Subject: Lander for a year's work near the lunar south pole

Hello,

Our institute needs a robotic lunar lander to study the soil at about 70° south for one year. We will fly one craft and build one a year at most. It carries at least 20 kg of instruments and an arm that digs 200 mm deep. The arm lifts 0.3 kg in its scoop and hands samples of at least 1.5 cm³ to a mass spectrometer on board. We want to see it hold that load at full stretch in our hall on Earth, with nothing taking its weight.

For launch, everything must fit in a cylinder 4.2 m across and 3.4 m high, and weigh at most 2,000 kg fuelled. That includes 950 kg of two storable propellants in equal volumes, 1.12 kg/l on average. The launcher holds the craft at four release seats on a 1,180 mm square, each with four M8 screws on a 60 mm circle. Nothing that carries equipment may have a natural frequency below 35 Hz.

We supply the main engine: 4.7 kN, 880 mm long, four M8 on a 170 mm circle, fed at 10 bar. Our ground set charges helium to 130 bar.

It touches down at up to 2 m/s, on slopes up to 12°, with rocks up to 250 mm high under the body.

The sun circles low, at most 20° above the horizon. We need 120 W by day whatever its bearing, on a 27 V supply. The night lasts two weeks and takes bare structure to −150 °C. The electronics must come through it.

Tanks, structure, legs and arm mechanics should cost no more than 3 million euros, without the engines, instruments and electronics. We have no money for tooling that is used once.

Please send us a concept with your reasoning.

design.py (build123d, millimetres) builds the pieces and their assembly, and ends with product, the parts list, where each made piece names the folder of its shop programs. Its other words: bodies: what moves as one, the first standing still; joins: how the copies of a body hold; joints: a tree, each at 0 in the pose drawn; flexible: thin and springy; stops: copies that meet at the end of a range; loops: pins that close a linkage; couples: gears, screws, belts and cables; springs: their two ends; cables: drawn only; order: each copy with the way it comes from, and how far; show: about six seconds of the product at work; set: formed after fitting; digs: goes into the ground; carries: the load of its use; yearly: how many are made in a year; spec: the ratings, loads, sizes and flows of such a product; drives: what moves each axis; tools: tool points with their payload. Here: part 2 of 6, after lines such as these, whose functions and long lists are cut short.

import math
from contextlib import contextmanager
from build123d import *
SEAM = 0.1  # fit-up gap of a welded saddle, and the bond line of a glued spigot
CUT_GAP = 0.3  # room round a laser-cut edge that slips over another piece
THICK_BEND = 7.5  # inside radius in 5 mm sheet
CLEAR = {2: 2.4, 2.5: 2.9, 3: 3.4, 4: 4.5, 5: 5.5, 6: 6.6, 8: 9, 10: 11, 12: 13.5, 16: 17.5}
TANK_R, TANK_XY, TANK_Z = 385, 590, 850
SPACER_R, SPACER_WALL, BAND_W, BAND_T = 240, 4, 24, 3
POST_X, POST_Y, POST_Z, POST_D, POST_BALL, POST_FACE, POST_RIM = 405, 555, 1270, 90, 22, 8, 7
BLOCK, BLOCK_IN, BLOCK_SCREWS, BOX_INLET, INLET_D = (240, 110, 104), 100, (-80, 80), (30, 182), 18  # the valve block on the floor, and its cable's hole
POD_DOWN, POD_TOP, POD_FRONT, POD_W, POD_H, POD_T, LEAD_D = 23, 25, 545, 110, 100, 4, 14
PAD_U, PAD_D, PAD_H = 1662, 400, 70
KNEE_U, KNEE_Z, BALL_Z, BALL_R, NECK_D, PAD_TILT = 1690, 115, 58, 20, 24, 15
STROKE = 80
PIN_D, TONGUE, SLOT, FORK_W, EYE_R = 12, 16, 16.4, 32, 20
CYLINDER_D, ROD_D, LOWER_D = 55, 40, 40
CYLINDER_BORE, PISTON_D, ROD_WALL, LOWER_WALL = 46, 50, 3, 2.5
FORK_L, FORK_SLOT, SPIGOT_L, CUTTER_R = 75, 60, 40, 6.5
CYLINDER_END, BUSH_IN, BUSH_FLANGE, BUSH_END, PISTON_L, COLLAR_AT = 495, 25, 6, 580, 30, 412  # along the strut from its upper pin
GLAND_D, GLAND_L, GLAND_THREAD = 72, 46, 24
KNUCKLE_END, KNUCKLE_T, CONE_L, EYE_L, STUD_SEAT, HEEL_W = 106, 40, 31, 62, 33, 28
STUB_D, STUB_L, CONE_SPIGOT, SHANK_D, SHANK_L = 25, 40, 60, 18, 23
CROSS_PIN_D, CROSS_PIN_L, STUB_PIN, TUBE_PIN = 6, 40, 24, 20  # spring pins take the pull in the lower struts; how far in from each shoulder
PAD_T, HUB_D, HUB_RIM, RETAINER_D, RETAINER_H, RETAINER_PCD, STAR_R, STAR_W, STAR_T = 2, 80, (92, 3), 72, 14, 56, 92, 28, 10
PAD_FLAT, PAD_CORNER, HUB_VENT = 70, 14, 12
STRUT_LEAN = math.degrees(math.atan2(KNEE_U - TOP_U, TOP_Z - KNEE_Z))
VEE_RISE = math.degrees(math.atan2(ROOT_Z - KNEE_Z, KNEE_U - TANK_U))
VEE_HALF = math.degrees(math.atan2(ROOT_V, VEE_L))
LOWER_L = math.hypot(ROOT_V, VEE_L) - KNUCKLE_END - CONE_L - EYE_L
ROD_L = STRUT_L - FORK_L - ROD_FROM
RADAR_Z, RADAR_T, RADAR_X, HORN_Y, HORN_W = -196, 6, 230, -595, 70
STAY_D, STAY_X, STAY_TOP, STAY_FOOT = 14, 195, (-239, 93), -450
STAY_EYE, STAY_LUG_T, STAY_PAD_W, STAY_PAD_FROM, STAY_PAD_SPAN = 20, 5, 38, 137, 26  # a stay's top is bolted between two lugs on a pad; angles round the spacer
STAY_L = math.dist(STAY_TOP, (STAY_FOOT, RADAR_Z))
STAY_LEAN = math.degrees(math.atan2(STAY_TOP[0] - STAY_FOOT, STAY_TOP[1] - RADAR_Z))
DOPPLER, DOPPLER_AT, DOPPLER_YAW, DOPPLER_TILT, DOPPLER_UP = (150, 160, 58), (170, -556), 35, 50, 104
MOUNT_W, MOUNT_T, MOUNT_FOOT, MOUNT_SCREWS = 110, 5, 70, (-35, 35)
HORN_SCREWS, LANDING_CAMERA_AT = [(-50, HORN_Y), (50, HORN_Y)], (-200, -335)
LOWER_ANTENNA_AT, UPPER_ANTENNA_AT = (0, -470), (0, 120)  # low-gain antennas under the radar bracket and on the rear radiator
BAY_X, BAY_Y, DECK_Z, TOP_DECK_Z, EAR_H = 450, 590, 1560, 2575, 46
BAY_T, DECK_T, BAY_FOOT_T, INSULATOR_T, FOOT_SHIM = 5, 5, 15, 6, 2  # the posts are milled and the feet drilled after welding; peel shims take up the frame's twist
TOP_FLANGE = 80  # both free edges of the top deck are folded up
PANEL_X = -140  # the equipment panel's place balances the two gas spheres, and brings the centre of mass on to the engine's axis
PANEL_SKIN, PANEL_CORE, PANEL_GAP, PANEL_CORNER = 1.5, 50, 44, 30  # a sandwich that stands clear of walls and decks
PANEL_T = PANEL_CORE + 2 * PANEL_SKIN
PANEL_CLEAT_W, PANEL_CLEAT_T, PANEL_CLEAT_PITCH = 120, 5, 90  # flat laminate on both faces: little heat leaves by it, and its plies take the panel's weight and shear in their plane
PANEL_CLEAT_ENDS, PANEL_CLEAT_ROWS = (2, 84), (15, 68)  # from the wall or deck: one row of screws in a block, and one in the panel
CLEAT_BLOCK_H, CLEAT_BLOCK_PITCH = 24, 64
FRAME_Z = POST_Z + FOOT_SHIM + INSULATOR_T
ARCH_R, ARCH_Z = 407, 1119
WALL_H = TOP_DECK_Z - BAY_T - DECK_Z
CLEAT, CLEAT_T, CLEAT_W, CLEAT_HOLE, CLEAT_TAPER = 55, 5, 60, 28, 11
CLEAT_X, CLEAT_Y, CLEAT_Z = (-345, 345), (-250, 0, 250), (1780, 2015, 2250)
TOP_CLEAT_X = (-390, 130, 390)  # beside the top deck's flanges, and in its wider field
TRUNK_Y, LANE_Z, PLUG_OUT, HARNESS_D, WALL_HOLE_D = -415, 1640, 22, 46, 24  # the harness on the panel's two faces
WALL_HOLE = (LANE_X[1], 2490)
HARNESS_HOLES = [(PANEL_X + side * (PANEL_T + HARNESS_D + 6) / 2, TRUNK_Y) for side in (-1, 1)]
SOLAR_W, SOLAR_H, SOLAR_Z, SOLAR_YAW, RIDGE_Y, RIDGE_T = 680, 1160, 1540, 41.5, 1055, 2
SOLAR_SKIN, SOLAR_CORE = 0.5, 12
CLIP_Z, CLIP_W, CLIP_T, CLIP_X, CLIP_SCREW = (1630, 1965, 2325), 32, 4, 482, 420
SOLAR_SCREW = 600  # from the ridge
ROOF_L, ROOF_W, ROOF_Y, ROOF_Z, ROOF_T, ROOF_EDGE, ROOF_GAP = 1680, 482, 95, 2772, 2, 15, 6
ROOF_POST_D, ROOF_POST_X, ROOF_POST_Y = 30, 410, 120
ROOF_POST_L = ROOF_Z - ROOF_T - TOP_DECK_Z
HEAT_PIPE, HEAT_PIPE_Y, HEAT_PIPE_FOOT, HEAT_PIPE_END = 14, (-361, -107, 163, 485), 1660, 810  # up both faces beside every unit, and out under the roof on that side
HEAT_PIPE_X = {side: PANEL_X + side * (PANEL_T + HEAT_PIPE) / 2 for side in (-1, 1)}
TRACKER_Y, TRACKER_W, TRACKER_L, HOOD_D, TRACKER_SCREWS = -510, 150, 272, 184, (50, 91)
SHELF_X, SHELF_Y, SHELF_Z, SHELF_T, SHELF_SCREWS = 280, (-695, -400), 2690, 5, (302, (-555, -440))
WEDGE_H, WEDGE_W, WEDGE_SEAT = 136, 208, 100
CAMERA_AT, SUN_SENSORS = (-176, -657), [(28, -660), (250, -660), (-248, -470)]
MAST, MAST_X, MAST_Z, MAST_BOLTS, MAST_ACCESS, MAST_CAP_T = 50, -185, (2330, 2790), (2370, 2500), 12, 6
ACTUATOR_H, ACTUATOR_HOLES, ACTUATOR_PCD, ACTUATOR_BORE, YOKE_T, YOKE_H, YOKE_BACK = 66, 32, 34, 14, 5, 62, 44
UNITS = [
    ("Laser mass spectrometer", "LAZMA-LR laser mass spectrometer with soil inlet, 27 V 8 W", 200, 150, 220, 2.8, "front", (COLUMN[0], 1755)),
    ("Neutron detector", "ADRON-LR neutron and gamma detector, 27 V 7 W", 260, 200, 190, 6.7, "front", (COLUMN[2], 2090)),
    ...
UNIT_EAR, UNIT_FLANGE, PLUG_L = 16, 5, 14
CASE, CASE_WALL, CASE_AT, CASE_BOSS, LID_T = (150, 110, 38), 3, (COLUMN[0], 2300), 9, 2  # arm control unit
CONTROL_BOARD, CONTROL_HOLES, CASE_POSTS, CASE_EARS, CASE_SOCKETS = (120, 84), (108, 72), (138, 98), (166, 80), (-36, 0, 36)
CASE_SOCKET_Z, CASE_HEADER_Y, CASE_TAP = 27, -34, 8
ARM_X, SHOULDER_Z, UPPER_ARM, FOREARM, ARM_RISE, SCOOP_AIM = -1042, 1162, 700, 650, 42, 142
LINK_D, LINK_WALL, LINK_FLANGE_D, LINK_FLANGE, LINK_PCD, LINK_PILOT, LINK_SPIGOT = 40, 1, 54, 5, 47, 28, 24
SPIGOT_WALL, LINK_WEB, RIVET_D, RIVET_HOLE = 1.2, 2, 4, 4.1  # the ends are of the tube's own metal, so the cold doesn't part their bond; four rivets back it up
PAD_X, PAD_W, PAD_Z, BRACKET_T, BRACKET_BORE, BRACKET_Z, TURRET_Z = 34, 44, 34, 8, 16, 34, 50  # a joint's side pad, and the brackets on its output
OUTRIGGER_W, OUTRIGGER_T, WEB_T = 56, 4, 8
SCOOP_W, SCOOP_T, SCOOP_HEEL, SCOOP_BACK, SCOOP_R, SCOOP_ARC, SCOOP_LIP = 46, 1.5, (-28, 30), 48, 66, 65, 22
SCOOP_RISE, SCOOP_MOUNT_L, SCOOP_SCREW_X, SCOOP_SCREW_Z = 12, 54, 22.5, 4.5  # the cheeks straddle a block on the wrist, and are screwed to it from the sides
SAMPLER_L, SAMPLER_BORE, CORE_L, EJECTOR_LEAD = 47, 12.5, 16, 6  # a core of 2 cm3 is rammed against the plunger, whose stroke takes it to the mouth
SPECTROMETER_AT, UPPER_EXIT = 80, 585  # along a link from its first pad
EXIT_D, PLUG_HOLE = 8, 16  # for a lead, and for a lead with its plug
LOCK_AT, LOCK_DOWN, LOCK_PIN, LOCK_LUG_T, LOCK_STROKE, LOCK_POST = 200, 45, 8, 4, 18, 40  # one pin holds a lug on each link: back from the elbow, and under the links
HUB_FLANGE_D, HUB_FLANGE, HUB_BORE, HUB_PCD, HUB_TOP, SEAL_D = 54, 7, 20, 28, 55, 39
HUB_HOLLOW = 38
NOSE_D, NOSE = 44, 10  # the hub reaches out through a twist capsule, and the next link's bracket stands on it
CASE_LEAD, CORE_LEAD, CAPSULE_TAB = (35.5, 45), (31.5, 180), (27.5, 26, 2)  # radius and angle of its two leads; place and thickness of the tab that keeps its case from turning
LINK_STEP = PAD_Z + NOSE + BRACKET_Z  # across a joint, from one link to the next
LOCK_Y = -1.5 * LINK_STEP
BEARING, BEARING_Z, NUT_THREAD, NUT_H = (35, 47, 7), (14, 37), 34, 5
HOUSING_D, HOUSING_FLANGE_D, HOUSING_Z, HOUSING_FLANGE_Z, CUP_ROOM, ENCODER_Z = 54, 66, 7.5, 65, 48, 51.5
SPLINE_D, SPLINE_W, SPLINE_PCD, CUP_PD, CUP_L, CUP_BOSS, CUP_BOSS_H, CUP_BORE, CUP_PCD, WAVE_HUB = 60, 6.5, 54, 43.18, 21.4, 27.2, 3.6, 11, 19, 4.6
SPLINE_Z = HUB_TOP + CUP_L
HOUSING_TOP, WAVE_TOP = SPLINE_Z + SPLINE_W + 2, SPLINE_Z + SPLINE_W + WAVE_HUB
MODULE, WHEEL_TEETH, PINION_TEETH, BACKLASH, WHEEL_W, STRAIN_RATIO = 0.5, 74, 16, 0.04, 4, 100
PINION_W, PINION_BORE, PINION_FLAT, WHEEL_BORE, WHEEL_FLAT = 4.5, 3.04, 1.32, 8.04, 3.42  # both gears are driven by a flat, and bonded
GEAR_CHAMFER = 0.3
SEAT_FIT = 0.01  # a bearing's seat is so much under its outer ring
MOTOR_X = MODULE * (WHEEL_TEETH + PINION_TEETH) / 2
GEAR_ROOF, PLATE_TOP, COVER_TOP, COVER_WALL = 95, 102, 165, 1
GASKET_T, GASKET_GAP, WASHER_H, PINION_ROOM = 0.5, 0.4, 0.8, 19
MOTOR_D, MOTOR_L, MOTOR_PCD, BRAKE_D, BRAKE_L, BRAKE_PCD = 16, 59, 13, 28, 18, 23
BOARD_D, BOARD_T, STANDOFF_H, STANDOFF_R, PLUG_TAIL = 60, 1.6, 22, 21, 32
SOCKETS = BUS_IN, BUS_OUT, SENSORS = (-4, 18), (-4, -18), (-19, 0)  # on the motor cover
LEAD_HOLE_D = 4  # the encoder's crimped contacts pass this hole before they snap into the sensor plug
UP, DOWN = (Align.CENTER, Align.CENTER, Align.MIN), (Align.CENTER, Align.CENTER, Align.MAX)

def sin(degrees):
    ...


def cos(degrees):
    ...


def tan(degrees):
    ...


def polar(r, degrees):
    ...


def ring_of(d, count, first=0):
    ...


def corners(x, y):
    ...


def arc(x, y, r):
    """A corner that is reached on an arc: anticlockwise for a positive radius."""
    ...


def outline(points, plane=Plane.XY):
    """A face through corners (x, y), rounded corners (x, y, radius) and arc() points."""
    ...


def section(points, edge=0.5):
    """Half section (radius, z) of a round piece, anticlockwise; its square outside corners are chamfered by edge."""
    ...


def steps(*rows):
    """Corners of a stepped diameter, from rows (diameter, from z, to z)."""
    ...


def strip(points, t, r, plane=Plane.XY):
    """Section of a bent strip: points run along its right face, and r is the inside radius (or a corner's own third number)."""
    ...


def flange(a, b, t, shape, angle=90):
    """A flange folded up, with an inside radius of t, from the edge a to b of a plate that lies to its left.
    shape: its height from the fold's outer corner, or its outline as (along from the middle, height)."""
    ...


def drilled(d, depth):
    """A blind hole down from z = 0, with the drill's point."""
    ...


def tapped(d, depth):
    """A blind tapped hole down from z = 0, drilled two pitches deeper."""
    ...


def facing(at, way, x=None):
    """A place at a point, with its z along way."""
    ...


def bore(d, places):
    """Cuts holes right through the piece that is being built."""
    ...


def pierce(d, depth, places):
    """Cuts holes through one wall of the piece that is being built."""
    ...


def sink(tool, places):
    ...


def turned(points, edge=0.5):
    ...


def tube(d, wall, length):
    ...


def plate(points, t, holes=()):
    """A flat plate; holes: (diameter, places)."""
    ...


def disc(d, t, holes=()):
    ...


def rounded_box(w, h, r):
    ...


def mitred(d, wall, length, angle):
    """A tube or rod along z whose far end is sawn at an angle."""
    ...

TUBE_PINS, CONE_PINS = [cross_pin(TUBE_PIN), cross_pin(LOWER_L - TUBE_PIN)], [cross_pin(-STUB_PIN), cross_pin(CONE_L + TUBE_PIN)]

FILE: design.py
def make_lower_strut():
    with BuildPart() as strut_tube:
        add(tube(LOWER_D, LOWER_WALL, LOWER_L))
        bore(CROSS_PIN_D, TUBE_PINS)
    return strut_tube.part


def strut_cone_section():
    spigot, end = LOWER_D - 2 * LOWER_WALL - 2 * SEAM, CONE_L + CONE_SPIGOT
    return [(0, 1 - STUB_L), *steps((STUB_D - 0.06, 1 - STUB_L, 0)), (17, 0), (LOWER_D / 2, CONE_L - 12), (LOWER_D / 2, CONE_L), *steps((spigot, CONE_L, end), (20, end, CONE_L)), (0, CONE_L)]


def make_strut_cone():
    with BuildPart() as cone:
        revolve(section(strut_cone_section()), Axis.Z)
        bore(CROSS_PIN_D, CONE_PINS)
    return cone.part


STUD_PLACE = Rot(0, VEE_RISE, 0) * Pos(KNEE_U - PAD_U, 0, -STUD_SEAT) * Rot(180, 0, 0)  # in the knuckle, whose x points to the roots


def knuckle_sockets():
    return [Rot(0, 0, side * VEE_HALF) * facing((KNUCKLE_END, 0, 0), (1, 0, 0), (0, 0, 1)) for side in (-1, 1)]


def make_foot_knuckle():
    half, nose, free = KNUCKLE_T / 2, 17, EYE_R + 3
    end = [Rot(0, 0, VEE_HALF) * Pos(KNUCKLE_END, y) for y in (half, -half)]
    (x1, y1, _), (x2, y2, _) = (tuple(p.position) for p in end)
    plan = [(-nose, 11), (x1, y1), (x2, y2), (x2, -y2), (x1, -y1), (-nose, -11)]
    heel = [tuple((STUD_PLACE * Pos(x, 0, 0)).position)[::2] for x in (-HEEL_W / 2, HEEL_W / 2)]
    side = [(0, nose), arc(*polar(nose, 210), nose), *heel, (70, -half, 20), (120, -half), (120, half)]
    lean = 90 - STRUT_LEAN - VEE_RISE  # of the main strut over the lower struts
    with BuildPart() as knuckle:
        extrude(outline(plan), 60, both=True)
        extrude(outline(side, Plane.XZ), 60, both=True, mode=Mode.INTERSECT)
        room = [polar(free, lean - 90), (polar(free, lean - 90)[0] + 120 * cos(lean), polar(free, lean - 90)[1] + 120 * sin(lean)), (-40, 60), (-40, -free), (0, -free), arc(*polar(free, lean - 90), free)]
        for y in (TONGUE / 2, -TONGUE / 2 - 50):
            extrude(outline(room, Plane.XZ.offset(y)), 50, mode=Mode.SUBTRACT)
        with Locations(*[STUD_PLACE * Pos(0, side * (HEEL_W / 2 + 25), -HEEL_W / 2) for side in (-1, 1)]):  # the heel dips into the pad's hub
            Box(100, 50, 40, align=UP, mode=Mode.SUBTRACT)
        bore(PIN_D, [Rot(90, 0, 0)])
        sink(drilled(STUB_D, STUB_L), knuckle_sockets())
        bore(CROSS_PIN_D, [socket * CONE_PINS[0] for socket in knuckle_sockets()])
        sink(drilled(SHANK_D, SHANK_L + 2), [STUD_PLACE])
    return knuckle.part


def spanner_flats(across, low, high):
    """Cuts two flats in the round piece that is being built."""
    with Locations(*[(side * (across / 2 + 5), 0, low) for side in (-1, 1)]):
        Box(10, 40, high - low, align=UP, mode=Mode.SUBTRACT)


PIN_HEAD, PIN_SHANK, PIN_RELIEF, PIN_TAIL = 5, FORK_W - 0.1, 2, 13  # the nut nips the fork by 0.1 and then seats on the pin's shoulder, so the tongue stays free


def leg_pin_section():
    seat_z = -PIN_SHANK
    return [(0, seat_z - PIN_TAIL), *steps((8, seat_z - PIN_TAIL, seat_z - PIN_RELIEF), (6.2, seat_z - PIN_RELIEF, seat_z), (PIN_D - 0.04, seat_z, 0), (20, 0, PIN_HEAD)), (0, PIN_HEAD)]  # M8 at its end


def make_leg_pin():
    with BuildPart() as pin:
        revolve(section(leg_pin_section(), 0.3), Axis.Z)
        spanner_flats(17, 0, PIN_HEAD)
    return pin.part


def make_strut_cylinder():
    length, travel = CYLINDER_END - FORK_L, BUSH_IN + PISTON_L + STROKE
    return turned([*steps((CYLINDER_D, 0, length), (PISTON_D, length, length - travel), (CYLINDER_BORE, length - travel, 0))])  # M55 x 1.5 at the lower end


def make_piston_rod():
    return tube(ROD_D, ROD_WALL, ROD_L)


def make_piston():
    spigot = ROD_D - 2 * ROD_WALL - 2 * SEAM
    return turned(steps((PISTON_D - 0.2, -PISTON_L, 0), (spigot, 0, SPIGOT_L), (16, SPIGOT_L, -PISTON_L)))


def make_guide_bush():
    end = BUSH_END - CYLINDER_END
    return turned(steps((PISTON_D - 0.05, -BUSH_IN, 0), (CYLINDER_D - 2.5, 0, BUSH_FLANGE), (PISTON_D - 1, BUSH_FLANGE, end), (ROD_D + 0.4, end, -BUSH_IN)))  # room for a drawn tube, and for the cold


GLAND_HOLES = [facing((x, y, BUSH_FLANGE), (x, y, 0)) for x, y in ring_of(GLAND_D, 2, 90)]  # for a hook spanner


def make_gland_nut():
    top, end = -GLAND_THREAD + BUSH_FLANGE, GLAND_L - GLAND_THREAD + BUSH_FLANGE
    rows = (GLAND_D - 8, top, top + 12), (GLAND_D, top + 12, end - 12), (GLAND_D - 8, end - 12, end), (PISTON_D - 0.6, end, BUSH_FLANGE), (CYLINDER_D - 1.6, BUSH_FLANGE, 2), (CYLINDER_D, 2, top)
    with BuildPart() as nut:
        revolve(section(steps(*rows)), Axis.Z)  # M55 x 1.5
        sink(drilled(5, 4), GLAND_HOLES)
    return nut.part


COLLAR_EAR, COLLAR_T = 43, 15
COLLAR_HOLE = (5, 3.5)
COLLAR_HOLES = [facing((*polar(CYLINDER_D / 2 + 6, angle), COLLAR_T / 2), (*polar(1, angle), 0)) for angle in (145, 215)]  # the bonding jig holds it by these


def make_sensor_collar():
    with BuildPart() as collar:
        with BuildSketch():
            Circle(CYLINDER_D / 2 + 6)
            SlotOverall(2 * COLLAR_EAR + 22, 22, rotation=90)
            Circle(CYLINDER_D / 2 + CUT_GAP / 2, mode=Mode.SUBTRACT)
        extrude(amount=COLLAR_T)
        bore(8, [(0, side * COLLAR_EAR) for side in (-1, 1)])  # M8
        sink(drilled(*COLLAR_HOLE), COLLAR_HOLES)
    return collar.part


def pad_face():
    """The outside of the pad's dish, from its middle to its rim."""
    return [(0, 0), (PAD_FLAT, 0, 200), (PAD_D / 2, PAD_H - 26, PAD_CORNER), (PAD_D / 2, PAD_H)]


def make_pad_dish():
    with BuildPart() as dish:
        revolve(strip(pad_face(), PAD_T, PAD_T, Plane.XZ), Axis.Z)
    return dish.part


def make_pad_skin():
    return disc(PAD_D - 2 * PAD_T - 4 * CUT_GAP, PAD_T, [(HUB_D + 4 * SEAM, [(0, 0)])])


def make_pad_star():
    with BuildPart() as star:
        with BuildSketch():
            Circle(HUB_D / 2 + 14)
            with PolarLocations(STAR_R / 2, 4):
                RectangleRounded(STAR_R, STAR_W, 3)
            Circle(HUB_D / 2 + 2 * SEAM, mode=Mode.SUBTRACT)
        extrude(amount=STAR_T)
    return star.part


def pad_hub_section():
    """Its rim bears on the star, and its side is bonded to core, skin and star"""
    cup, low, star = BALL_R + 0.05, PAD_T + SEAM, PAD_H + STAR_T
    rows = (HUB_D, low, star), (HUB_RIM[0], star, star + HUB_RIM[1]), (RETAINER_D + 0.05, star + HUB_RIM[1], BALL_Z)
    return [(HUB_VENT / 2, low), *steps(*rows), (cup, BALL_Z), arc(HUB_VENT / 2, BALL_Z - math.sqrt(cup**2 - HUB_VENT**2 / 4), -cup)]


def make_pad_hub():
    with BuildPart() as hub:
        revolve(section(pad_hub_section()), Axis.Z)
        sink(tapped(5, 12), [(x, y, BALL_Z) for x, y in ring_of(RETAINER_PCD, 4, 45)])
    return hub.part


def make_ball_retainer():
    cup = BALL_R + 0.05
    lip = polar(cup, 90 - PAD_TILT - math.degrees(math.asin(NECK_D / 2 / cup)) - 0.2)
    with BuildPart() as retainer:
        revolve(section([(cup, 0), *steps((RETAINER_D, 0, RETAINER_H)), (lip[0] + (RETAINER_H - lip[1]) * tan(45), RETAINER_H), lip, arc(cup, 0, -cup)]), Axis.Z)
        with Locations(*[(x, y, RETAINER_H) for x, y in ring_of(RETAINER_PCD, 4, 45)]):
            CounterBoreHole(CLEAR[5] / 2, 5, 5.5)
    return retainer.part


def ball_stud_section():
    seat_z, neck = KNEE_Z - STUD_SEAT - BALL_Z, math.sqrt(BALL_R**2 - NECK_D**2 / 4)
    return [(0, -BALL_R), arc(BALL_R, 0, BALL_R), arc(NECK_D / 2, neck, BALL_R), (NECK_D / 2, seat_z), *steps((SHANK_D + 0.04, seat_z, seat_z + SHANK_L)), (0, seat_z + SHANK_L)]


def make_ball_stud():
    return turned(ball_stud_section())


# ---------------------------------------------------------------- landing radar
def doppler_foot(side):
    return Pos(side * DOPPLER_AT[0], DOPPLER_AT[1], 0) * Rot(0, 0, side * DOPPLER_YAW)


def make_radar_bracket():
    root, slot = -math.sqrt((SPACER_R + SEAM) ** 2 - RADAR_Z**2), HORN_W / 2 + 1
    half = [(slot, HORN_Y + slot), (slot, HORN_Y - 32), (75, HORN_Y - 32, 8), (135, -600, 20), (RADAR_X, -530, 20), (RADAR_X, root), (RADAR_X - 60, root), (RADAR_X - 60, -440, 30)]
    feet = [tuple((doppler_foot(side) * Pos(x, MOUNT_FOOT - 18)).position)[:2] for side in (-1, 1) for x in MOUNT_SCREWS]
    return plate(half + [(-p[0], *p[1:]) for p in half[::-1]], RADAR_T, [(CLEAR[5], feet), (5, HORN_SCREWS), (CLEAR[8], [LANDING_CAMERA_AT, LOWER_ANTENNA_AT])])  # M5 for the altimeter


STAY_BOLT = facing((0, STAY_D / 2, -STAY_EYE / 2), (0, 1, 0))


def make_stay():
    with BuildPart() as stay:
        add(mitred(STAY_D, 0, STAY_EYE + STAY_L, STAY_LEAN).moved(Pos(0, 0, -STAY_EYE)))
        bore(CLEAR[6], [STAY_BOLT])
    return stay.part


def by_stay(across, back):
    return STAY_TOP[0] - across * cos(STAY_LEAN) + back * sin(STAY_LEAN), STAY_TOP[1] + across * sin(STAY_LEAN) + back * cos(STAY_LEAN)


def make_stay_lug():
    r = SPACER_R + BAND_T + 2 * SEAM
    return plate([by_stay(-10, 0), (*by_stay(12, 0), 8), (*by_stay(12, 50), 6), polar(r, 143), arc(*polar(r, 159), r)], STAY_LUG_T, [(CLEAR[6], [by_stay(0, STAY_EYE / 2)])])


def make_stay_pad():
    with BuildPart() as pad:
        revolve(section(steps((2 * (SPACER_R + SEAM + BAND_T), 0, STAY_PAD_W), (2 * (SPACER_R + SEAM), STAY_PAD_W, 0)), 0), Axis.Z, STAY_PAD_SPAN)
    return pad.part


DOPPLER_FACE = Rot(DOPPLER_TILT, 0, 0) * Pos(0, DOPPLER_UP, 0)


def make_doppler_mount():
    with BuildPart() as mount:
        extrude(strip([polar(DOPPLER_UP + 50, DOPPLER_TILT), (0, 0), (MOUNT_FOOT, 0)], MOUNT_T, MOUNT_T + 1, Plane.YZ), MOUNT_W / 2, both=True)
        pierce(5, MOUNT_T + 1, [(x, MOUNT_FOOT - 18) for x in MOUNT_SCREWS])  # M5
        pierce(CLEAR[5], MOUNT_T + 1, [DOPPLER_FACE * Pos(x, 0) for x in MOUNT_SCREWS])
    return mount.part


# ---------------------------------------------------------------- instrument bay
DECK_X, WALL_Y = BAY_X - BAY_T, BAY_Y - BAY_T  # inside of the frame and of the walls
PANEL_Y, PANEL_Z = WALL_Y - PANEL_GAP, (DECK_Z + PANEL_GAP, DECK_Z + WALL_H - PANEL_GAP)
BLOCK_HOLES, CLEAT_HOLES = ([side * pitch / 2 for side in (-1, 1)] for pitch in (CLEAT_BLOCK_PITCH, PANEL_CLEAT_PITCH))


def unit_holes(w, h, at=(0, 0)):
    return [(at[0] + x, at[1] + y) for x, y in corners(w / 2 + UNIT_EAR / 2, h / 2 - 12)]


def roof_posts():
    return [(x, ROOF_Y + side * (ROOF_W + ROOF_GAP) / 2 + y) for side in (-1, 1) for x, y in corners(ROOF_POST_X, ROOF_POST_Y)]


def make_frame_arch():
    foot = math.sqrt(ARCH_R**2 - (FRAME_Z - ARCH_Z) ** 2)
    return plate([(-DECK_X, FRAME_Z), (-foot, FRAME_Z), arc(foot, FRAME_Z, -ARCH_R), (DECK_X, FRAME_Z), (DECK_X, DECK_Z - DECK_T), (-DECK_X, DECK_Z - DECK_T)], BAY_T)


def frame_side(holes=()):
    half = [(BAY_Y - 170, FRAME_Z + 45, 60), (BAY_Y - 90, FRAME_Z, 30), (BAY_Y, FRAME_Z), (BAY_Y, DECK_Z + EAR_H, 4), (BAY_Y - 50, DECK_Z + EAR_H, 20), (BAY_Y - 130, DECK_Z, 60)]
    return plate(half + [(-p[0], *p[1:]) for p in half[::-1]], BAY_T, holes)


def make_frame_side():
    return frame_side()


def make_arm_side():
    return frame_side([(CLEAR[6], [(LOCK_Y + y, LOCK_Z + z) for y, z in LOCK_SCREWS]), (LEAD_D, [(LOCK_Y, LOCK_Z)])])


def make_frame_foot():
    x, y = DECK_X - POST_X, WALL_Y - POST_Y
    return plate([(x, y), (-28, y), (-28, -32, 14), (x, -32)], BAY_FOOT_T, [(CLEAR[10], [(0, 0)])])


def make_insulator():
    return turned(steps((40, 0, INSULATOR_T), (CLEAR[10], INSULATOR_T, 0)))


def deck_holes(cleat_x):
    """The holes that the deck and the top deck share: M5 for the walls' cleats, and those for the panel's blocks and the harness."""
    cleats = [(x, side * (WALL_Y - CLEAT_HOLE)) for x in cleat_x for side in (-1, 1)]
    return [(5, cleats), (CLEAR[6], [(PANEL_X, y + by) for y in CLEAT_Y for by in BLOCK_HOLES]), (HARNESS_D, HARNESS_HOLES)]


def make_deck():
    return plate(corners(DECK_X, BAY_Y), DECK_T, [*deck_holes(CLEAT_X), (18, corners(POST_X, POST_Y))])


def wall(holes=()):
    cleats = [(x, DECK_Z + CLEAT_HOLE) for x in CLEAT_X] + [(x, DECK_Z + WALL_H - CLEAT_HOLE) for x in TOP_CLEAT_X]
    clips, blocks = [(side * CLIP_SCREW, z) for z in CLIP_Z for side in (-1, 1)], [(PANEL_X, z + by) for z in CLEAT_Z for by in BLOCK_HOLES]
    half = DECK_X - 0.5
    return plate([(-half, DECK_Z), (half, DECK_Z), (half, DECK_Z + WALL_H), (-half, DECK_Z + WALL_H)], BAY_T, [(5, cleats + clips), (CLEAR[6], blocks), (WALL_HOLE_D, [WALL_HOLE]), *holes])  # M5


def make_front_wall():
    return wall()


def make_rear_wall():
    return wall([(CLEAR[6], [(MAST_X, z) for z in MAST_BOLTS])])


def panel_outline(inset=0):
    middle = sum(PANEL_Z) / 2
    return [(y, middle + z, r) for y, z, r in rounded_box(2 * (PANEL_Y - inset), 2 * (PANEL_Z[1] - middle - inset), PANEL_CORNER - inset)]


def panel_cleats(inset, along=0):
    """(y, z) of the twelve pairs of cleats, so far in from walls and decks, and so far along them."""
    return [(y + along, z) for z in (DECK_Z + inset, DECK_Z + WALL_H - inset) for y in CLEAT_Y] + [(side * (WALL_Y - inset), z + along) for side in (-1, 1) for z in CLEAT_Z]


def panel_screws(face):
    units = [p for _, _, w, h, _, _, on, at in UNITS if on == face for p in unit_holes(w, h, at)]
    case = [(CASE_AT[0] + x, CASE_AT[1] + y) for x, y in corners(CASE_EARS[0] / 2, CASE_EARS[1] / 2)]
    return [p for along in CLEAT_HOLES for p in panel_cleats(PANEL_CLEAT_ROWS[1], along)] + units + case * (face == "back")


def panel_skin(face):
    return plate(panel_outline(), PANEL_SKIN, [(CLEAR[5], panel_screws(face)), (HARNESS_D, [(TRUNK_Y, LANE_Z)])])


def make_equipment_panel():
    return panel_skin("front")


def make_panel_back_skin():
    return panel_skin("back")


def make_panel_cleat():
    (low, high), half = PANEL_CLEAT_ENDS, PANEL_CLEAT_W / 2
    return plate([(-half, low, 6), (half, low, 6), (half, high, 6), (-half, high, 6)], PANEL_CLEAT_T, [(CLEAR[5], [(x, y) for x in CLEAT_HOLES for y in PANEL_CLEAT_ROWS])])


BLOCK_THREADS = {5: [facing((x, PANEL_CLEAT_ROWS[0], side * PANEL_T / 2), (0, 0, side)) for x in CLEAT_HOLES for side in (-1, 1)], 6: [facing((x, 0, 0), (0, -1, 0)) for x in BLOCK_HOLES]}
BLOCK_TAP = 14


def make_cleat_block():
    with BuildPart() as block:
        Box(PANEL_CLEAT_W, CLEAT_BLOCK_H, PANEL_T, align=(Align.CENTER, Align.MIN, Align.CENTER))
        for d, holes in BLOCK_THREADS.items():
            sink(tapped(d, BLOCK_TAP), holes)
    return block.part


def make_top_deck():
    shelf = [(side * SHELF_SCREWS[0], y) for y in SHELF_SCREWS[1] for side in (-1, 1)]
    pipes = [(x, y) for x in HEAT_PIPE_X.values() for y in HEAT_PIPE_Y]
    with BuildPart() as deck:
        extrude(strip([(-DECK_X, TOP_FLANGE), (-DECK_X, 0), (DECK_X, 0), (DECK_X, TOP_FLANGE)], BAY_T, THICK_BEND, Plane.XZ), BAY_Y, both=True)
        for d, places in [*deck_holes(TOP_CLEAT_X), (5, shelf), (CLEAR[6], roof_posts()), (24, pipes)]:  # M5 for the shelf
            bore(d, places)
    return deck.part


def make_cleat():
    with BuildPart() as cleat:
        extrude(outline([(0, 0), (CLEAT, 0), (CLEAT, CLEAT_T), (CLEAT_T, CLEAT_T), (CLEAT_T, CLEAT), (0, CLEAT)]), CLEAT_W / 2, both=True)
        for side in (-1, 1):
            split(bisect_by=Plane((0, 0, side * CLEAT_W / 2), z_dir=(tan(CLEAT_TAPER), tan(CLEAT_TAPER), side)), keep=Keep.BOTTOM)
        bore(CLEAR[5], [facing((CLEAT_HOLE, 0, 0), (0, 1, 0)), facing((0, CLEAT_HOLE, 0), (1, 0, 0))])
    return cleat.part


SOLAR_SCREWS = [(SOLAR_SCREW - SOLAR_W / 2 - 0.5, z - SOLAR_Z - SOLAR_H / 2) for z in CLIP_Z]
SOLAR_LEAD = (0, WALL_HOLE[1] - SOLAR_Z - SOLAR_H / 2)


def make_solar_substrate():
    return plate(rounded_box(SOLAR_W, SOLAR_H, 3), SOLAR_SKIN, [(CLEAR[5], SOLAR_SCREWS), (EXIT_D, [SOLAR_LEAD])])


def make_ridge_strip():
    with BuildPart() as ridge:
        extrude(strip([polar(40, 180 - SOLAR_YAW), (0, 0), polar(40, SOLAR_YAW)], RIDGE_T, RIDGE_T), SOLAR_H)
    return ridge.part


def make_solar_clip():
    corner = (CLIP_X, CLIP_X * tan(SOLAR_YAW) - RIDGE_Y)
    on_panel = lambda along: (along * cos(SOLAR_YAW), along * sin(SOLAR_YAW) - RIDGE_Y)
    path = [on_panel(SOLAR_SCREW - 16), corner, (CLIP_X, CLIP_T - WALL_Y), (CLIP_SCREW - 16, CLIP_T - WALL_Y)]
    with BuildPart() as clip:
        extrude(strip(path, CLIP_T, CLIP_T), CLIP_W / 2, both=True)
        pierce(CLEAR[5], CLIP_T + 1, [facing((CLIP_SCREW, -WALL_Y, 0), (0, 1, 0)), facing((*on_panel(SOLAR_SCREW), 0), (-sin(SOLAR_YAW), cos(SOLAR_YAW), 0))])
    return clip.part


def make_radiator(holes=()):
    x, y = ROOF_L / 2 - 2 * ROOF_T, ROOF_W / 2 - 2 * ROOF_T
    with BuildPart() as radiator:
        Box(2 * x, 2 * y, ROOF_T, align=UP)
        for side in (-1, 1):
            add(flange((side * (x - 1), side * y), (-side * (x - 1), side * y), ROOF_T, ROOF_EDGE))
            add(flange((side * x, -side * (y - 1)), (side * x, side * (y - 1)), ROOF_T, ROOF_EDGE))
        for d, places in [(CLEAR[6], corners(ROOF_POST_X, ROOF_POST_Y)), *holes]:
            bore(d, places)
    return radiator.part


def make_rear_radiator():
    return make_radiator([(CLEAR[8], [(UPPER_ANTENNA_AT[0], -UPPER_ANTENNA_AT[1])])])


def make_roof_post():
    with BuildPart() as post:
        revolve(section([(0, 0), *steps((ROOF_POST_D, 0, ROOF_POST_L)), (0, ROOF_POST_L)]), Axis.Z)
        sink(tapped(6, 18), [Pos(0, 0, ROOF_POST_L), Rot(180, 0, 0)])
    return post.part


def make_tracker_shelf():
    h, t, foot = SHELF_Z - TOP_DECK_Z, SHELF_T, SHELF_SCREWS[0] + 14
    path = [(-foot, 0), (t - SHELF_X, 0), (t - SHELF_X, h - t), (SHELF_X - t, h - t), (SHELF_X - t, 0), (foot, 0)]
    with BuildPart() as shelf:
        extrude(strip(path, t, THICK_BEND, Plane.XZ.offset(-SHELF_Y[1])), SHELF_Y[1] - SHELF_Y[0])
        bore(CLEAR[5], [(side * SHELF_SCREWS[0], y) for y in SHELF_SCREWS[1] for side in (-1, 1)])
        bore(CLEAR[8], [CAMERA_AT, *SUN_SENSORS])
    return shelf.part


def tracker_seat(side):
    return Pos(0, 0, WEDGE_H) * Rot(0, side * 45, 0) * Pos(side * WEDGE_SEAT, 0, 0)


def make_tracker_wedge():
    low = SHELF_T * sin(45)
    with BuildPart() as wedge:
        extrude(strip([(WEDGE_H - low, low), (0, WEDGE_H), (low - WEDGE_H, low)], SHELF_T, THICK_BEND, Plane.XZ), WEDGE_W / 2, both=True)
        pierce(5, SHELF_T + 1, [tracker_seat(side) * Pos(x, y) for side in (-1, 1) for x, y in corners(*TRACKER_SCREWS)])  # M5
    return wedge.part

def make_wedge_gable():
    h = WEDGE_H - (SHELF_T + SEAM) / sin(45)
    return plate([(-h, 0), (h, 0), (0, h, THICK_BEND + 1)], SHELF_T)


MAST_INLET = facing((0, -MAST / 2, TOP_DECK_Z + PLUG_OUT - MAST_Z[0]), (0, -1, 0))


def make_mast():
    with BuildPart() as mast:
        with BuildSketch():
            RectangleRounded(MAST, MAST, 4)
            RectangleRounded(MAST - 6, MAST - 6, 1, mode=Mode.SUBTRACT)
        extrude(amount=MAST_Z[1] - MAST_Z[0])
        for side, d in ((-1, CLEAR[6]), (1, MAST_ACCESS)):
            pierce(d, 4, [facing((0, side * MAST / 2, z - MAST_Z[0]), (0, 1, 0)) for z in MAST_BOLTS])
        pierce(INLET_D, 4, [MAST_INLET])
    return mast.part


def make_mast_cap():
    return plate(rounded_box(2 * ACTUATOR_HOLES + 18, 2 * ACTUATOR_HOLES + 18, 6), MAST_CAP_T, [(4, corners(ACTUATOR_HOLES, ACTUATOR_HOLES)), (30, [(0, 0)])])  # M4


def make_antenna_yoke():
    with BuildPart() as yoke:
        extrude(strip([(-28, 0), (YOKE_BACK + YOKE_T, 0), (YOKE_BACK + YOKE_T, YOKE_H + 42)], YOKE_T, THICK_BEND, Plane.YZ), 41, both=True)
        bore(CLEAR[4], ring_of(ACTUATOR_PCD, 4, 45))
        bore(LEAD_D, [(0, 0), facing((0, 0, YOKE_H), (0, 1, 0))])
        bore(4, [facing((x, 0, YOKE_H + z), (0, 1, 0)) for x, z in corners(ACTUATOR_HOLES, ACTUATOR_HOLES)])  # M4
    return yoke.part


def case_sockets():
    return [facing((x, -CASE[1] / 2, CASE_SOCKET_Z), (0, -1, 0)) for x in CASE_SOCKETS]


def make_control_case():
    w, h, deep = CASE
    x, y, post = w / 2 - CASE_WALL, h / 2 - CASE_WALL, 9
    room = [(sx * px, sy * py, r) for sx, sy in corners(1, 1) for px, py, r in [(x, y - post, 4.5), (x - post, y - post, 3), (x - post, y, 4.5)][:: sx * sy]]
    with BuildPart() as case:
        extrude(outline(rounded_box(w + 2 * UNIT_EAR, h, 4)), UNIT_FLANGE)
        extrude(outline(corners(w / 2, h / 2)), deep)
        extrude(outline(room, Plane.XY.offset(CASE_BOSS + 4)), deep, mode=Mode.SUBTRACT)
        with BuildSketch(Plane.XY.offset(CASE_WALL)):  # a ledge along each short side carries the board
            RectangleRounded(CONTROL_HOLES[0] - 9, 2 * y, 5)
        extrude(amount=deep, mode=Mode.SUBTRACT)
        sink(tapped(3, CASE_TAP), [(px, py, CASE_BOSS + 4) for px, py in corners(CONTROL_HOLES[0] / 2, CONTROL_HOLES[1] / 2)])
        sink(tapped(3, CASE_TAP), [(px, py, deep) for px, py in corners(CASE_POSTS[0] / 2, CASE_POSTS[1] / 2)])
        bore(CLEAR[5], corners(CASE_EARS[0] / 2, CASE_EARS[1] / 2))
        pierce(12, CASE_WALL + 1, case_sockets())  # M12 x 1 for the sockets
    return case.part


def make_control_lid():
    return plate(rounded_box(*CASE[:2], 2), LID_T, [(CLEAR[3], corners(CASE_POSTS[0] / 2, CASE_POSTS[1] / 2))])


def make_control_board():
    return plate(corners(CONTROL_BOARD[0] / 2, CONTROL_BOARD[1] / 2), BOARD_T, [(3.2, corners(CONTROL_HOLES[0] / 2, CONTROL_HOLES[1] / 2))])


# ---------------------------------------------------------------- arm
AZIMUTH_Z = SHOULDER_Z - TURRET_Z - NOSE  # the first joint's output face
LOCK_ALONG = UPPER_ARM - LOCK_AT - LOCK_POST
LOCK_X, LOCK_Z = ARM_X + LOCK_ALONG * cos(ARM_RISE) + LOCK_DOWN * sin(ARM_RISE), SHOULDER_Z + LOCK_ALONG * sin(ARM_RISE) - LOCK_DOWN * cos(ARM_RISE)  # where the lock's post starts
LOCK_SCREWS = corners(20, 20)
PAD_DOWELS, PAD_DOWEL, LINK_THREADS = ring_of(36, 2), (4, 14), ring_of(LINK_PCD, 4)
PAD_HOLES, HUB_HOLES, SPLINE_HOLES, CUP_HOLES = ring_of(LINK_PCD, 4, 45), ring_of(HUB_PCD, 6), ring_of(SPLINE_PCD, 12)[1:], ring_of(CUP_PCD, 6)  # the pinion covers the twelfth hole
STANDOFFS, DOWEL_AT, MOTOR_SCREWS, BRAKE_SCREWS = ring_of(2 * STANDOFF_R, 3, 60), (0, 18), [(MOTOR_X, side * MOTOR_PCD / 2) for side in (-1, 1)], ring_of(BRAKE_PCD, 2, 90)
SIDE_PAD = facing((PAD_X, 0, PAD_Z), (1, 0, 0), (0, 1, 0))
BRACKET_PAD = facing((PAD_X, 0, -BRACKET_Z), (1, 0, 0), (0, 1, 0))
HUB_NOSE = Pos(0, 0, -NOSE)
LINK_PAD = HUB_NOSE * BRACKET_PAD
TAB_SCREW = facing((CAPSULE_TAB[0], -PAD_W / 2, CAPSULE_TAB[1]), (0, -1, 0), (1, 0, 0))
COVER_SCREWS = [facing((x, y, (GEAR_ROOF + PLATE_TOP) / 2), (x, y, 0)) for x, y in (polar(HOUSING_FLANGE_D / 2 - COVER_WALL, angle) for angle in (105, -105))]
MAGNET_PLACE = facing((-HUB_FLANGE_D / 2, 0, HUB_FLANGE / 2), (-1, 0, 0))
LEAD_HOLE = facing((-HOUSING_D / 2, 0, ENCODER_Z + 1.5), (-1, 0, 0))
WEB_Z = (AZIMUTH_Z - 120, AZIMUTH_Z - HOUSING_Z)


def make_outrigger_cheek():
    x, r = ARM_X + PAD_X + TANK_XY, SPACER_R + SEAM  # from the spacer's axis
    low, high = (z - TANK_Z for z in WEB_Z)
    return plate([(x, low), polar(r, 172), arc(*polar(r, 98), -r), (-165, 352, 30), (x + 205, 340, 30), (x + 140, high, 20), (x, high)], OUTRIGGER_T, [(70, [(-240, 205)])])  # low where the shoulder's plugs swing over it


def make_outrigger_web():
    holes = [(d, [(x, AZIMUTH_Z - PAD_Z + z) for x, z in places]) for d, places in ((CLEAR[3], PAD_HOLES), (PAD_DOWEL[0] + 0.05, PAD_DOWELS))]
    return plate([(-OUTRIGGER_W / 2, WEB_Z[0]), (OUTRIGGER_W / 2, WEB_Z[0]), (OUTRIGGER_W / 2, WEB_Z[1]), (-OUTRIGGER_W / 2, WEB_Z[1])], WEB_T, holes)


def housing_section(d):
    rib, fit = BEARING_Z[0] + BEARING[2], BEARING[1] - SEAT_FIT
    return steps((d, HOUSING_Z, HOUSING_TOP), (SPLINE_D, HOUSING_TOP, SPLINE_Z), (CUP_ROOM, SPLINE_Z, ENCODER_Z), (fit, ENCODER_Z, BEARING_Z[1]), (BEARING[1] - 3, BEARING_Z[1], rib), (fit, rib, HOUSING_Z))


def housing_outline(d):
    r, y = 8.5, PAD_W / 2  # the cutter's corner beside the pad
    turn = math.degrees(math.asin((y + r) / (d / 2 + r)))
    x = (d / 2 + r) * cos(turn)
    return [(PAD_X, y), (x, y), arc(*polar(d / 2, turn), -r), arc(-d / 2, 0, d / 2), arc(*polar(d / 2, -turn), d / 2), arc(x, -y, -r), (PAD_X, -y)]


def make_joint_housing():
    with BuildPart() as housing:
        extrude(outline(housing_outline(HOUSING_D), Plane.XY.offset(HOUSING_Z)), HOUSING_FLANGE_Z - HOUSING_Z)
        with Locations((0, 0, HOUSING_FLANGE_Z)):
            Cylinder(HOUSING_FLANGE_D / 2, HOUSING_TOP - HOUSING_FLANGE_Z, align=UP)
        revolve(section(housing_section(100), 0.3), Axis.Z, mode=Mode.INTERSECT)
        sink(tapped(3, 8), [(x, y, SPLINE_Z) for x, y in SPLINE_HOLES])
        sink(tapped(3, 8), [SIDE_PAD * Pos(x, y) for x, y in PAD_HOLES])
        sink(drilled(PAD_DOWEL[0], PAD_DOWEL[1] / 2 + 0.5), [SIDE_PAD * Pos(x, y) for x, y in PAD_DOWELS])
        sink(tapped(3, 7), [TAB_SCREW])
        pierce(LINK_PILOT, 6, [SIDE_PAD])
        pierce(LEAD_HOLE_D, 5, [LEAD_HOLE])
    return housing.part


NUT_Z = BEARING_Z[1] + BEARING[2]
TAIL_Z = HUB_TOP - 1  # the input shaft's lower bearing sits in the hub's pilot, which also centres the flexspline
INPUT_Z = PLATE_TOP - WASHER_H - 5  # the upper one slides in its seat, under a wave washer that the brake presses down
INPUT_SEAT = INPUT_Z - 0.4


def output_hub_section():
    return [*steps((NOSE_D, -NOSE, 0), (HUB_FLANGE_D, 0, HUB_FLANGE), (BEARING[1] - 0.6, HUB_FLANGE, 9), (SEAL_D, 9, BEARING_Z[0]), (BEARING[0], BEARING_Z[0], NUT_Z - 2), (NUT_THREAD - 1.4, NUT_Z - 2, NUT_Z),
                   (NUT_THREAD, NUT_Z, NUT_Z + NUT_H), (CUP_BOSS, NUT_Z + NUT_H, HUB_TOP), (CUP_BORE - 0.02, HUB_TOP, TAIL_Z + 4), (9 - SEAT_FIT, TAIL_Z + 4, TAIL_Z), (7.5, TAIL_Z, TAIL_Z - 1.5)),
            (0, TAIL_Z - 1.5), (0, HUB_HOLLOW), *steps((HUB_BORE, HUB_HOLLOW, -NOSE))]


def make_output_hub():
    with BuildPart() as hub:
        revolve(section(output_hub_section(), 0.3), Axis.Z)  # M34 x 1 for the nut
        sink(tapped(4, 10), [Pos(x, y, -NOSE) * Rot(180, 0, 0) for x, y in HUB_HOLES])
        sink(tapped(5, 9), [(x, y, HUB_TOP) for x, y in CUP_HOLES])
        sink(drilled(3, 5.5), [Pos(*DOWEL_AT, -NOSE) * Rot(180, 0, 0)])
        sink(drilled(3.1, 2), [MAGNET_PLACE])
    return hub.part


def make_bearing_nut():
    with BuildPart() as nut:
        revolve(section(steps((SEAL_D, 0, 1), (44, 1, NUT_H), (NUT_THREAD, NUT_H, 0)), 0.3), Axis.Z)  # M34 x 1
        sink(drilled(2, 2.5), [(x, y, NUT_H) for x, y in ring_of(39.5, 2)])  # for a pin spanner
    return nut.part


CLAMP_Z, CLAMP_T, CLAMP_BORE = HUB_TOP + CUP_BOSS_H, 5, 8


def make_clamp_ring():
    with BuildPart() as ring:
        revolve(section(steps((CUP_BOSS - 0.6, 0, CLAMP_T), (CLAMP_BORE, CLAMP_T, 0)), 0.2), Axis.Z)
        bore(CLEAR[5], CUP_HOLES)
    return ring.part


SHAFT_TOP, SHAFT_FLAT = PLATE_TOP + 11, 0.5


def input_shaft_section():
    return [(0, TAIL_Z), *steps((4, TAIL_Z, TAIL_Z + 4), (5.4, TAIL_Z + 4, TAIL_Z + 5), (7, TAIL_Z + 5, SPLINE_Z - 2), (8, SPLINE_Z - 2, WAVE_TOP), (11, WAVE_TOP, WAVE_TOP + 1), (8, WAVE_TOP + 1, INPUT_Z), (6, INPUT_Z, SHAFT_TOP)), (0, SHAFT_TOP)]


def make_input_shaft():
    with BuildPart() as shaft:
        revolve(section(input_shaft_section(), 0.25), Axis.Z)
        with Locations((3 - SHAFT_FLAT, 0, PLATE_TOP + 1), (WHEEL_FLAT - 0.02, 0, WAVE_TOP + 1)):  # flats for the brake disc and the wheel
            Box(2, 8, 20, align=(Align.MIN, Align.CENTER, Align.MIN), mode=Mode.SUBTRACT)
    return shaft.part


def gear(teeth, width, hole):
    pitch = MODULE * teeth / 2
    base, root, tip = pitch * cos(20), pitch - 1.25 * MODULE, pitch + MODULE
    involute = lambda r: math.degrees(math.tan(math.acos(min(base / r, 1))) - math.acos(min(base / r, 1)))
    half = lambda r: math.degrees((math.pi * MODULE / 2 - BACKLASH) / 2 / pitch) + involute(pitch) - involute(r)
    radii = [root, (root + pitch) / 2, pitch, (pitch + tip) / 2, tip]
    points = [polar(r, 360 * k / teeth + side * half(r)) for k in range(teeth) for side in (-1, 1) for r in radii[::-side]]
    with BuildPart() as wheel:
        extrude(outline(points), width)
        extrude(hole, width, mode=Mode.SUBTRACT)
        mouth = hole.bounding_box().size.Y / 2 + GEAR_CHAMFER
        Cone(mouth, 0, mouth, align=UP, mode=Mode.SUBTRACT)
    return wheel.part


def d_section(d, flat):
    """A round with a flat at x = flat."""
    y = math.sqrt(d**2 / 4 - flat**2)
    return outline([(flat, y), arc(-d / 2, 0, d / 2), arc(flat, -y, d / 2)])


def make_spur_wheel():
    return gear(WHEEL_TEETH, WHEEL_W, d_section(WHEEL_BORE, WHEEL_FLAT))


def make_pinion():
    return gear(PINION_TEETH, PINION_W, d_section(PINION_BORE, PINION_FLAT))


def motor_plate_section():
    foot = SPLINE_Z + SPLINE_W
    return steps((SPLINE_D - 0.03, foot, HOUSING_TOP + GASKET_GAP), (HOUSING_FLANGE_D, HOUSING_TOP + GASKET_GAP, GEAR_ROOF), (HOUSING_FLANGE_D - 2 * COVER_WALL - 0.05, GEAR_ROOF, PLATE_TOP),
                 (13 + SEAT_FIT, PLATE_TOP, INPUT_SEAT), (11, INPUT_SEAT, GEAR_ROOF), (CUP_ROOM - 1, GEAR_ROOF, foot))


def make_motor_plate():
    with BuildPart() as carrier:
        revolve(section(motor_plate_section(), 0.3), Axis.Z)
        with Locations((PINION_ROOM, 0, GEAR_ROOF)):  # it leaves the spigot whole
            Cylinder(PINION_ROOM / 2, 30, align=DOWN, mode=Mode.SUBTRACT)
        bore(10, [(MOTOR_X, 0)])
        bore(CLEAR[3], SPLINE_HOLES)
        bore(2.2, MOTOR_SCREWS)
        pierce(2, PLATE_TOP - GEAR_ROOF + 1, [(x, y, PLATE_TOP) for x, y in BRAKE_SCREWS])  # M2
        pierce(2.5, PLATE_TOP - GEAR_ROOF + 1, [(x, y, PLATE_TOP) for x, y in STANDOFFS])  # M2.5
        sink(tapped(2.5, 5), COVER_SCREWS)
    return carrier.part


def make_motor_cover():
    r = HOUSING_FLANGE_D / 2
    with BuildPart() as cover:
        revolve(section([(r - COVER_WALL, GEAR_ROOF), (r, GEAR_ROOF), (r, COVER_TOP, 2), (0, COVER_TOP), (0, COVER_TOP - 3), (r - COVER_WALL, COVER_TOP - 3)], 0.3), Axis.Z)
        bore(12, SOCKETS)  # M12 x 1
        pierce(CLEAR[2.5], 3, COVER_SCREWS)
    return cover.part


def driver_outline():
    r, half = BOARD_D / 2, MOTOR_D / 2 + 1.5
    x = math.sqrt(r**2 - half**2)
    return [(x, half), arc(-r, 0, r), arc(x, -half, r), (MOTOR_X, -half), arc(MOTOR_X - half, 0, -half), arc(MOTOR_X, half, -half)]


def make_driver_board():
    return plate(driver_outline(), BOARD_T, [(2.7, STANDOFFS)])


def output_bracket(x0, height):
    """An angle on a joint's output: a round foot with a pilot, and an upright from x0 that ends round about z = -height."""
    r, x1 = HUB_FLANGE_D / 2, x0 + BRACKET_T
    with BuildPart() as bracket:
        extrude(outline([(x1, r), (0, r), arc(-r, 0, r), arc(0, -r, r), (x1, -r)]), -BRACKET_T)
        extrude(outline([(r, 0), (-r, 0), (-r, -height), arc(0, -height - r, r), arc(r, -height, r)], Plane.YZ.offset(x0)), BRACKET_T)
        Cylinder(HUB_BORE / 2 - 0.02, 2.5, align=UP)
        pierce(CLEAR[4], BRACKET_T + 1, HUB_HOLES)
        pierce(3.05, BRACKET_T + 1, [DOWEL_AT])
        pierce(BRACKET_BORE, BRACKET_T + 1, [(0, 0)])
    return bracket.part


def make_link_bracket():
    with BuildPart() as bracket:
        add(output_bracket(PAD_X - BRACKET_T, BRACKET_Z))
        pierce(LINK_PILOT, BRACKET_T + 1, [BRACKET_PAD])
        pierce(CLEAR[3], BRACKET_T + 1, [BRACKET_PAD * Pos(x, y) for x, y in PAD_HOLES])
    return bracket.part


TURRET_PAD = facing((PAD_X + BRACKET_T, 0, -TURRET_Z), (1, 0, 0), (0, 1, 0))


def make_turret():
    with BuildPart() as turret:
        add(output_bracket(PAD_X, TURRET_Z))
        pierce(LINK_PILOT, BRACKET_T + 1, [TURRET_PAD])
        pierce(CLEAR[3], BRACKET_T + 1, [TURRET_PAD * Pos(x, y) for x, y in PAD_HOLES])
        pierce(PAD_DOWEL[0] + 0.05, BRACKET_T + 1, [TURRET_PAD * Pos(y, x) for x, y in PAD_DOWELS])
    return turret.part


LINK_RIVETS = [facing((x, y, LINK_FLANGE + LINK_SPIGOT / 2), (x, y, 0)) for x, y in ring_of(LINK_D, 4)]
LINK_END_TURN = Rot(0, 0, 45)  # its threads then meet the holes of a bracket


def make_link_end():
    end, spigot = LINK_FLANGE + LINK_SPIGOT, LINK_D - 2 * LINK_WALL - 2 * SEAM
    rows = (LINK_PILOT - 0.04, -2.5, 0), (LINK_FLANGE_D, 0, LINK_FLANGE), (spigot, LINK_FLANGE, end), (spigot - 2 * SPIGOT_WALL, end, LINK_WEB), (LINK_PILOT - 4, LINK_WEB, -2.5)
    with BuildPart() as fitting:
        revolve(section(steps(*rows), 0.4), Axis.Z)
        bore(CLEAR[3], PAD_HOLES)  # for a joint's housing
        bore(3, LINK_THREADS)  # M3, for screws from behind a bracket
        pierce(RIVET_HOLE, 4, LINK_RIVETS)
    return fitting.part


def link_ends(length):
    """The two ends of a link, from its first pad. The upper arm's far end is screwed to the elbow's housing."""
    return LINK_END_TURN, Pos(0, 0, length - 2 * PAD_X) * Rot(180, 0, 0) * (Pos() if length == UPPER_ARM else LINK_END_TURN)


def link_rivets(length):
    return [Pos(0, 0, -LINK_FLANGE) * end * rivet for end in link_ends(length) for rivet in LINK_RIVETS]


CABLE_EXITS = {UPPER_ARM: facing((0, LINK_D / 2, UPPER_EXIT - LINK_FLANGE), (0, 1, 0)), FOREARM: facing((LINK_D / 2, 0, SPECTROMETER_AT - LINK_FLANGE), (1, 0, 0))}


def link_tube(length):
    with BuildPart() as link:
        add(tube(LINK_D, LINK_WALL, length - 2 * (PAD_X + LINK_FLANGE)))
        pierce(PLUG_HOLE, 5, [CABLE_EXITS[length]])
        pierce(RIVET_HOLE, 2, link_rivets(length))
    return link.part


def make_upper_arm_tube():
    return link_tube(UPPER_ARM)


def make_forearm_tube():
    return link_tube(FOREARM)


LOCK_EYE = (LOCK_DOWN, -LINK_STEP / 2)


def make_lock_lug():
    collar, eye, reach = LINK_D / 2 + 5, LOCK_PIN / 2 + 5, math.hypot(*LOCK_EYE)
    aim, flank = math.degrees(math.atan2(*LOCK_EYE[::-1])), math.degrees(math.acos((collar - eye) / reach))
    tip = lambda turn: tuple(Vector(LOCK_EYE) + Vector(polar(eye, aim + turn)))[:2]
    points = [polar(collar, aim + flank), arc(*polar(collar, aim + 180), collar), arc(*polar(collar, aim - flank), collar), tip(-flank), arc(*tip(flank), eye)]
    return plate(points, LOCK_LUG_T, [(LINK_D + 2 * SEAM, [(0, 0)]), (LOCK_PIN + CUT_GAP, [LOCK_EYE])])


def scoop_face():
    """The outside of the scoop from heel to lip, as (across the wrist's pad, out from it)."""
    bow = SCOOP_BACK + (SCOOP_R + SCOOP_T) * tan(SCOOP_ARC / 2)
    lip = (SCOOP_R + SCOOP_T) * tan(SCOOP_ARC / 2) + SCOOP_LIP
    return [(SCOOP_HEEL[0], 0), (SCOOP_HEEL[1], 0, 3), (SCOOP_HEEL[1], bow, SCOOP_R), (SCOOP_HEEL[1] - lip * sin(SCOOP_ARC), bow + lip * cos(SCOOP_ARC))]


SCOOP_LIP_PLACE = Pos(scoop_face()[-1][0], 0, scoop_face()[-1][1]) * Rot(0, -SCOOP_ARC, 0)


SCOOP_LAND, SCOOP_BEVEL = 0.3, 25
SAMPLER_SEAT = facing((SCOOP_HEEL[1], 0, SCOOP_BACK / 2), (1, 0, 0), (0, 0, -1))


def scoop_shell():
    with BuildPart() as shell:
        extrude(strip(scoop_face(), SCOOP_T, 3, Plane.XZ), SCOOP_W / 2, both=True)
        pierce(SAMPLER_BORE + CUT_GAP, SCOOP_T + 1, [SAMPLER_SEAT])
    return shell.part


SCOOP_SCREWS = [facing((x, y, SCOOP_SCREW_Z), (0, y, 0)) for x, y in corners(SCOOP_SCREW_X, SCOOP_W / 2)]


def make_scoop_mount():
    with BuildPart() as mount:
        Box(SCOOP_MOUNT_L, SCOOP_W, BRACKET_T, align=UP)
        bore(CLEAR[3], PAD_HOLES)
        bore(PAD_DOWEL[0] + 0.05, PAD_DOWELS)
        sink(tapped(3, 8), SCOOP_SCREWS)
    return mount.part


def make_scoop():
    land = SCOOP_LAND - SCOOP_T
    with BuildPart() as scoop:
        add(scoop_shell())
        bevel = [(land, 0), (land, 1), (1, 1), (1, (land - 1) / tan(SCOOP_BEVEL))]  # cutting lip
        extrude(outline(bevel, Plane.XZ).moved(SCOOP_LIP_PLACE), SCOOP_W, both=True, mode=Mode.SUBTRACT)
    return scoop.part


def make_scoop_cheek():
    heel, corner, bow, lip = scoop_face()
    low, holes = 0.5 - SCOOP_RISE, [(side * SCOOP_SCREW_X, SCOOP_SCREW_Z - SCOOP_RISE) for side in (-1, 1)]
    return plate([heel, (heel[0], low, 2), (corner[0], low, 2), (*bow[:2], SCOOP_R + SCOOP_T), lip, (heel[0] + 20, 50, 60)], SCOOP_T, [(CLEAR[3], holes)])


SAMPLER_HOLE = facing((0, -SAMPLER_BORE / 2 - 1.5, EJECTOR_LEAD), (0, -1, 0))


def make_sampling_tube():
    r = SAMPLER_BORE / 2
    with BuildPart() as sampler:
        revolve(section([(r, 0), (r + 1.5, 0), (r + 1.5, SAMPLER_L - 4), (r + 0.25, SAMPLER_L), (r, SAMPLER_L)], 0.3), Axis.Z)
        pierce(2.5, 3, [SAMPLER_HOLE])
    return sampler.part


# ---------------------------------------------------------------- bought parts
def make_screw(kind, d, length):
    head, high = {2: 3.8, 2.5: 4.5, 3: 5.5, 4: 7, 5: 8.5, 6: 10, 8: 13, 10: 16}[d] / 2, d
    top = [(head, 0), (head, high)]
    if kind == "ISO7380":
        head, high = 0.95 * d, 0.55 * d
        top = [(head, 0), (head, 0.08 * d), arc(0.42 * d, high, d)]
    with BuildPart() as screw:
        revolve(section([(0, -length), (0.38 * d, -length), (d / 2, 0.12 * d - length), (d / 2, 0), *top, (0, high)], 0), Axis.Z)
        with BuildSketch(Plane.XY.offset(high)):
            RegularPolygon((0.4 if kind == "ISO4762" else 0.31) * d, 6, major_radius=False)
        extrude(amount=-0.55 * high, mode=Mode.SUBTRACT)
    return screw.part


def hexagon(flats, low, high):
    """Adds a hexagon to the piece that is being built."""
    extrude(outline(ring_of(flats / cos(30), 6), Plane.XY.offset(low)), high - low)


def make_nut(d, flats, high, collar=0):
    with BuildPart() as nut:
        hexagon(flats, 0, high)
        if collar:
            Cylinder(flats / 2 - 0.5, high + collar, align=UP)
        bore(d, [(0, 0)])
    return nut.part


def make_flange_nut():
    with BuildPart() as nut:
        add(stack((17.9, 0, 1.6), (12, 1.6, 9.4)))
        hexagon(13, 0, 7.6)
        bore(8, [(0, 0)])
    return nut.part


def make_spring_pin():
    r, wall = CROSS_PIN_D / 2, 1.2
    with BuildPart() as pin:
        revolve(section([(r - wall, -CROSS_PIN_L), (r - wall / 2, -CROSS_PIN_L), (r, 1.3 - CROSS_PIN_L), (r, -1.3), (r - wall / 2, 0), (r - wall, 0)], 0), Axis.Z)
        Box(0.7, CROSS_PIN_D, CROSS_PIN_L, align=(Align.CENTER, Align.MAX, Align.MAX), mode=Mode.SUBTRACT)
    return pin.part


def make_link_rivet():
    """Drawn as set, with its mandrel."""
    r, back = RIVET_D / 2, -LINK_WALL - SEAM - SPIGOT_WALL - 0.1
    return turned([(0, back - 4), (r, back - 4), (2.9, back - 1.6), (2.9, back - 0.8), (r, back), (r, 0), (4.2, 0), (4.2, 0.6), arc(1.2, 1.7, 8), (1.2, 0.8), (0, 0.8)], 0)


def make_wave_washer():
    wave = (WASHER_H - 0.2) / 2
    rim = lambda r: Edge.make_spline([(*polar(r, a), wave + wave * cos(3 * a)) for a in range(0, 360, 10)], periodic=True)
    with BuildPart() as washer:
        extrude(Face.make_surface_from_curves(rim(5), rim(6.3)), amount=0.2, dir=(0, 0, 1))
    return washer.part


def make_ring(d, hole, high, edge=0.3):
    return turned(steps((d, 0, high), (hole, high, 0)), edge)


def make_pin(d, length):
    return turned([(0, 0), *steps((d, 0, length)), (0, length)], 0.2)


def stack(*rows):
    """A round body from rows (diameter, from z, to z)."""
    return turned([(0, rows[0][1]), *steps(*rows), (0, rows[-1][2])])
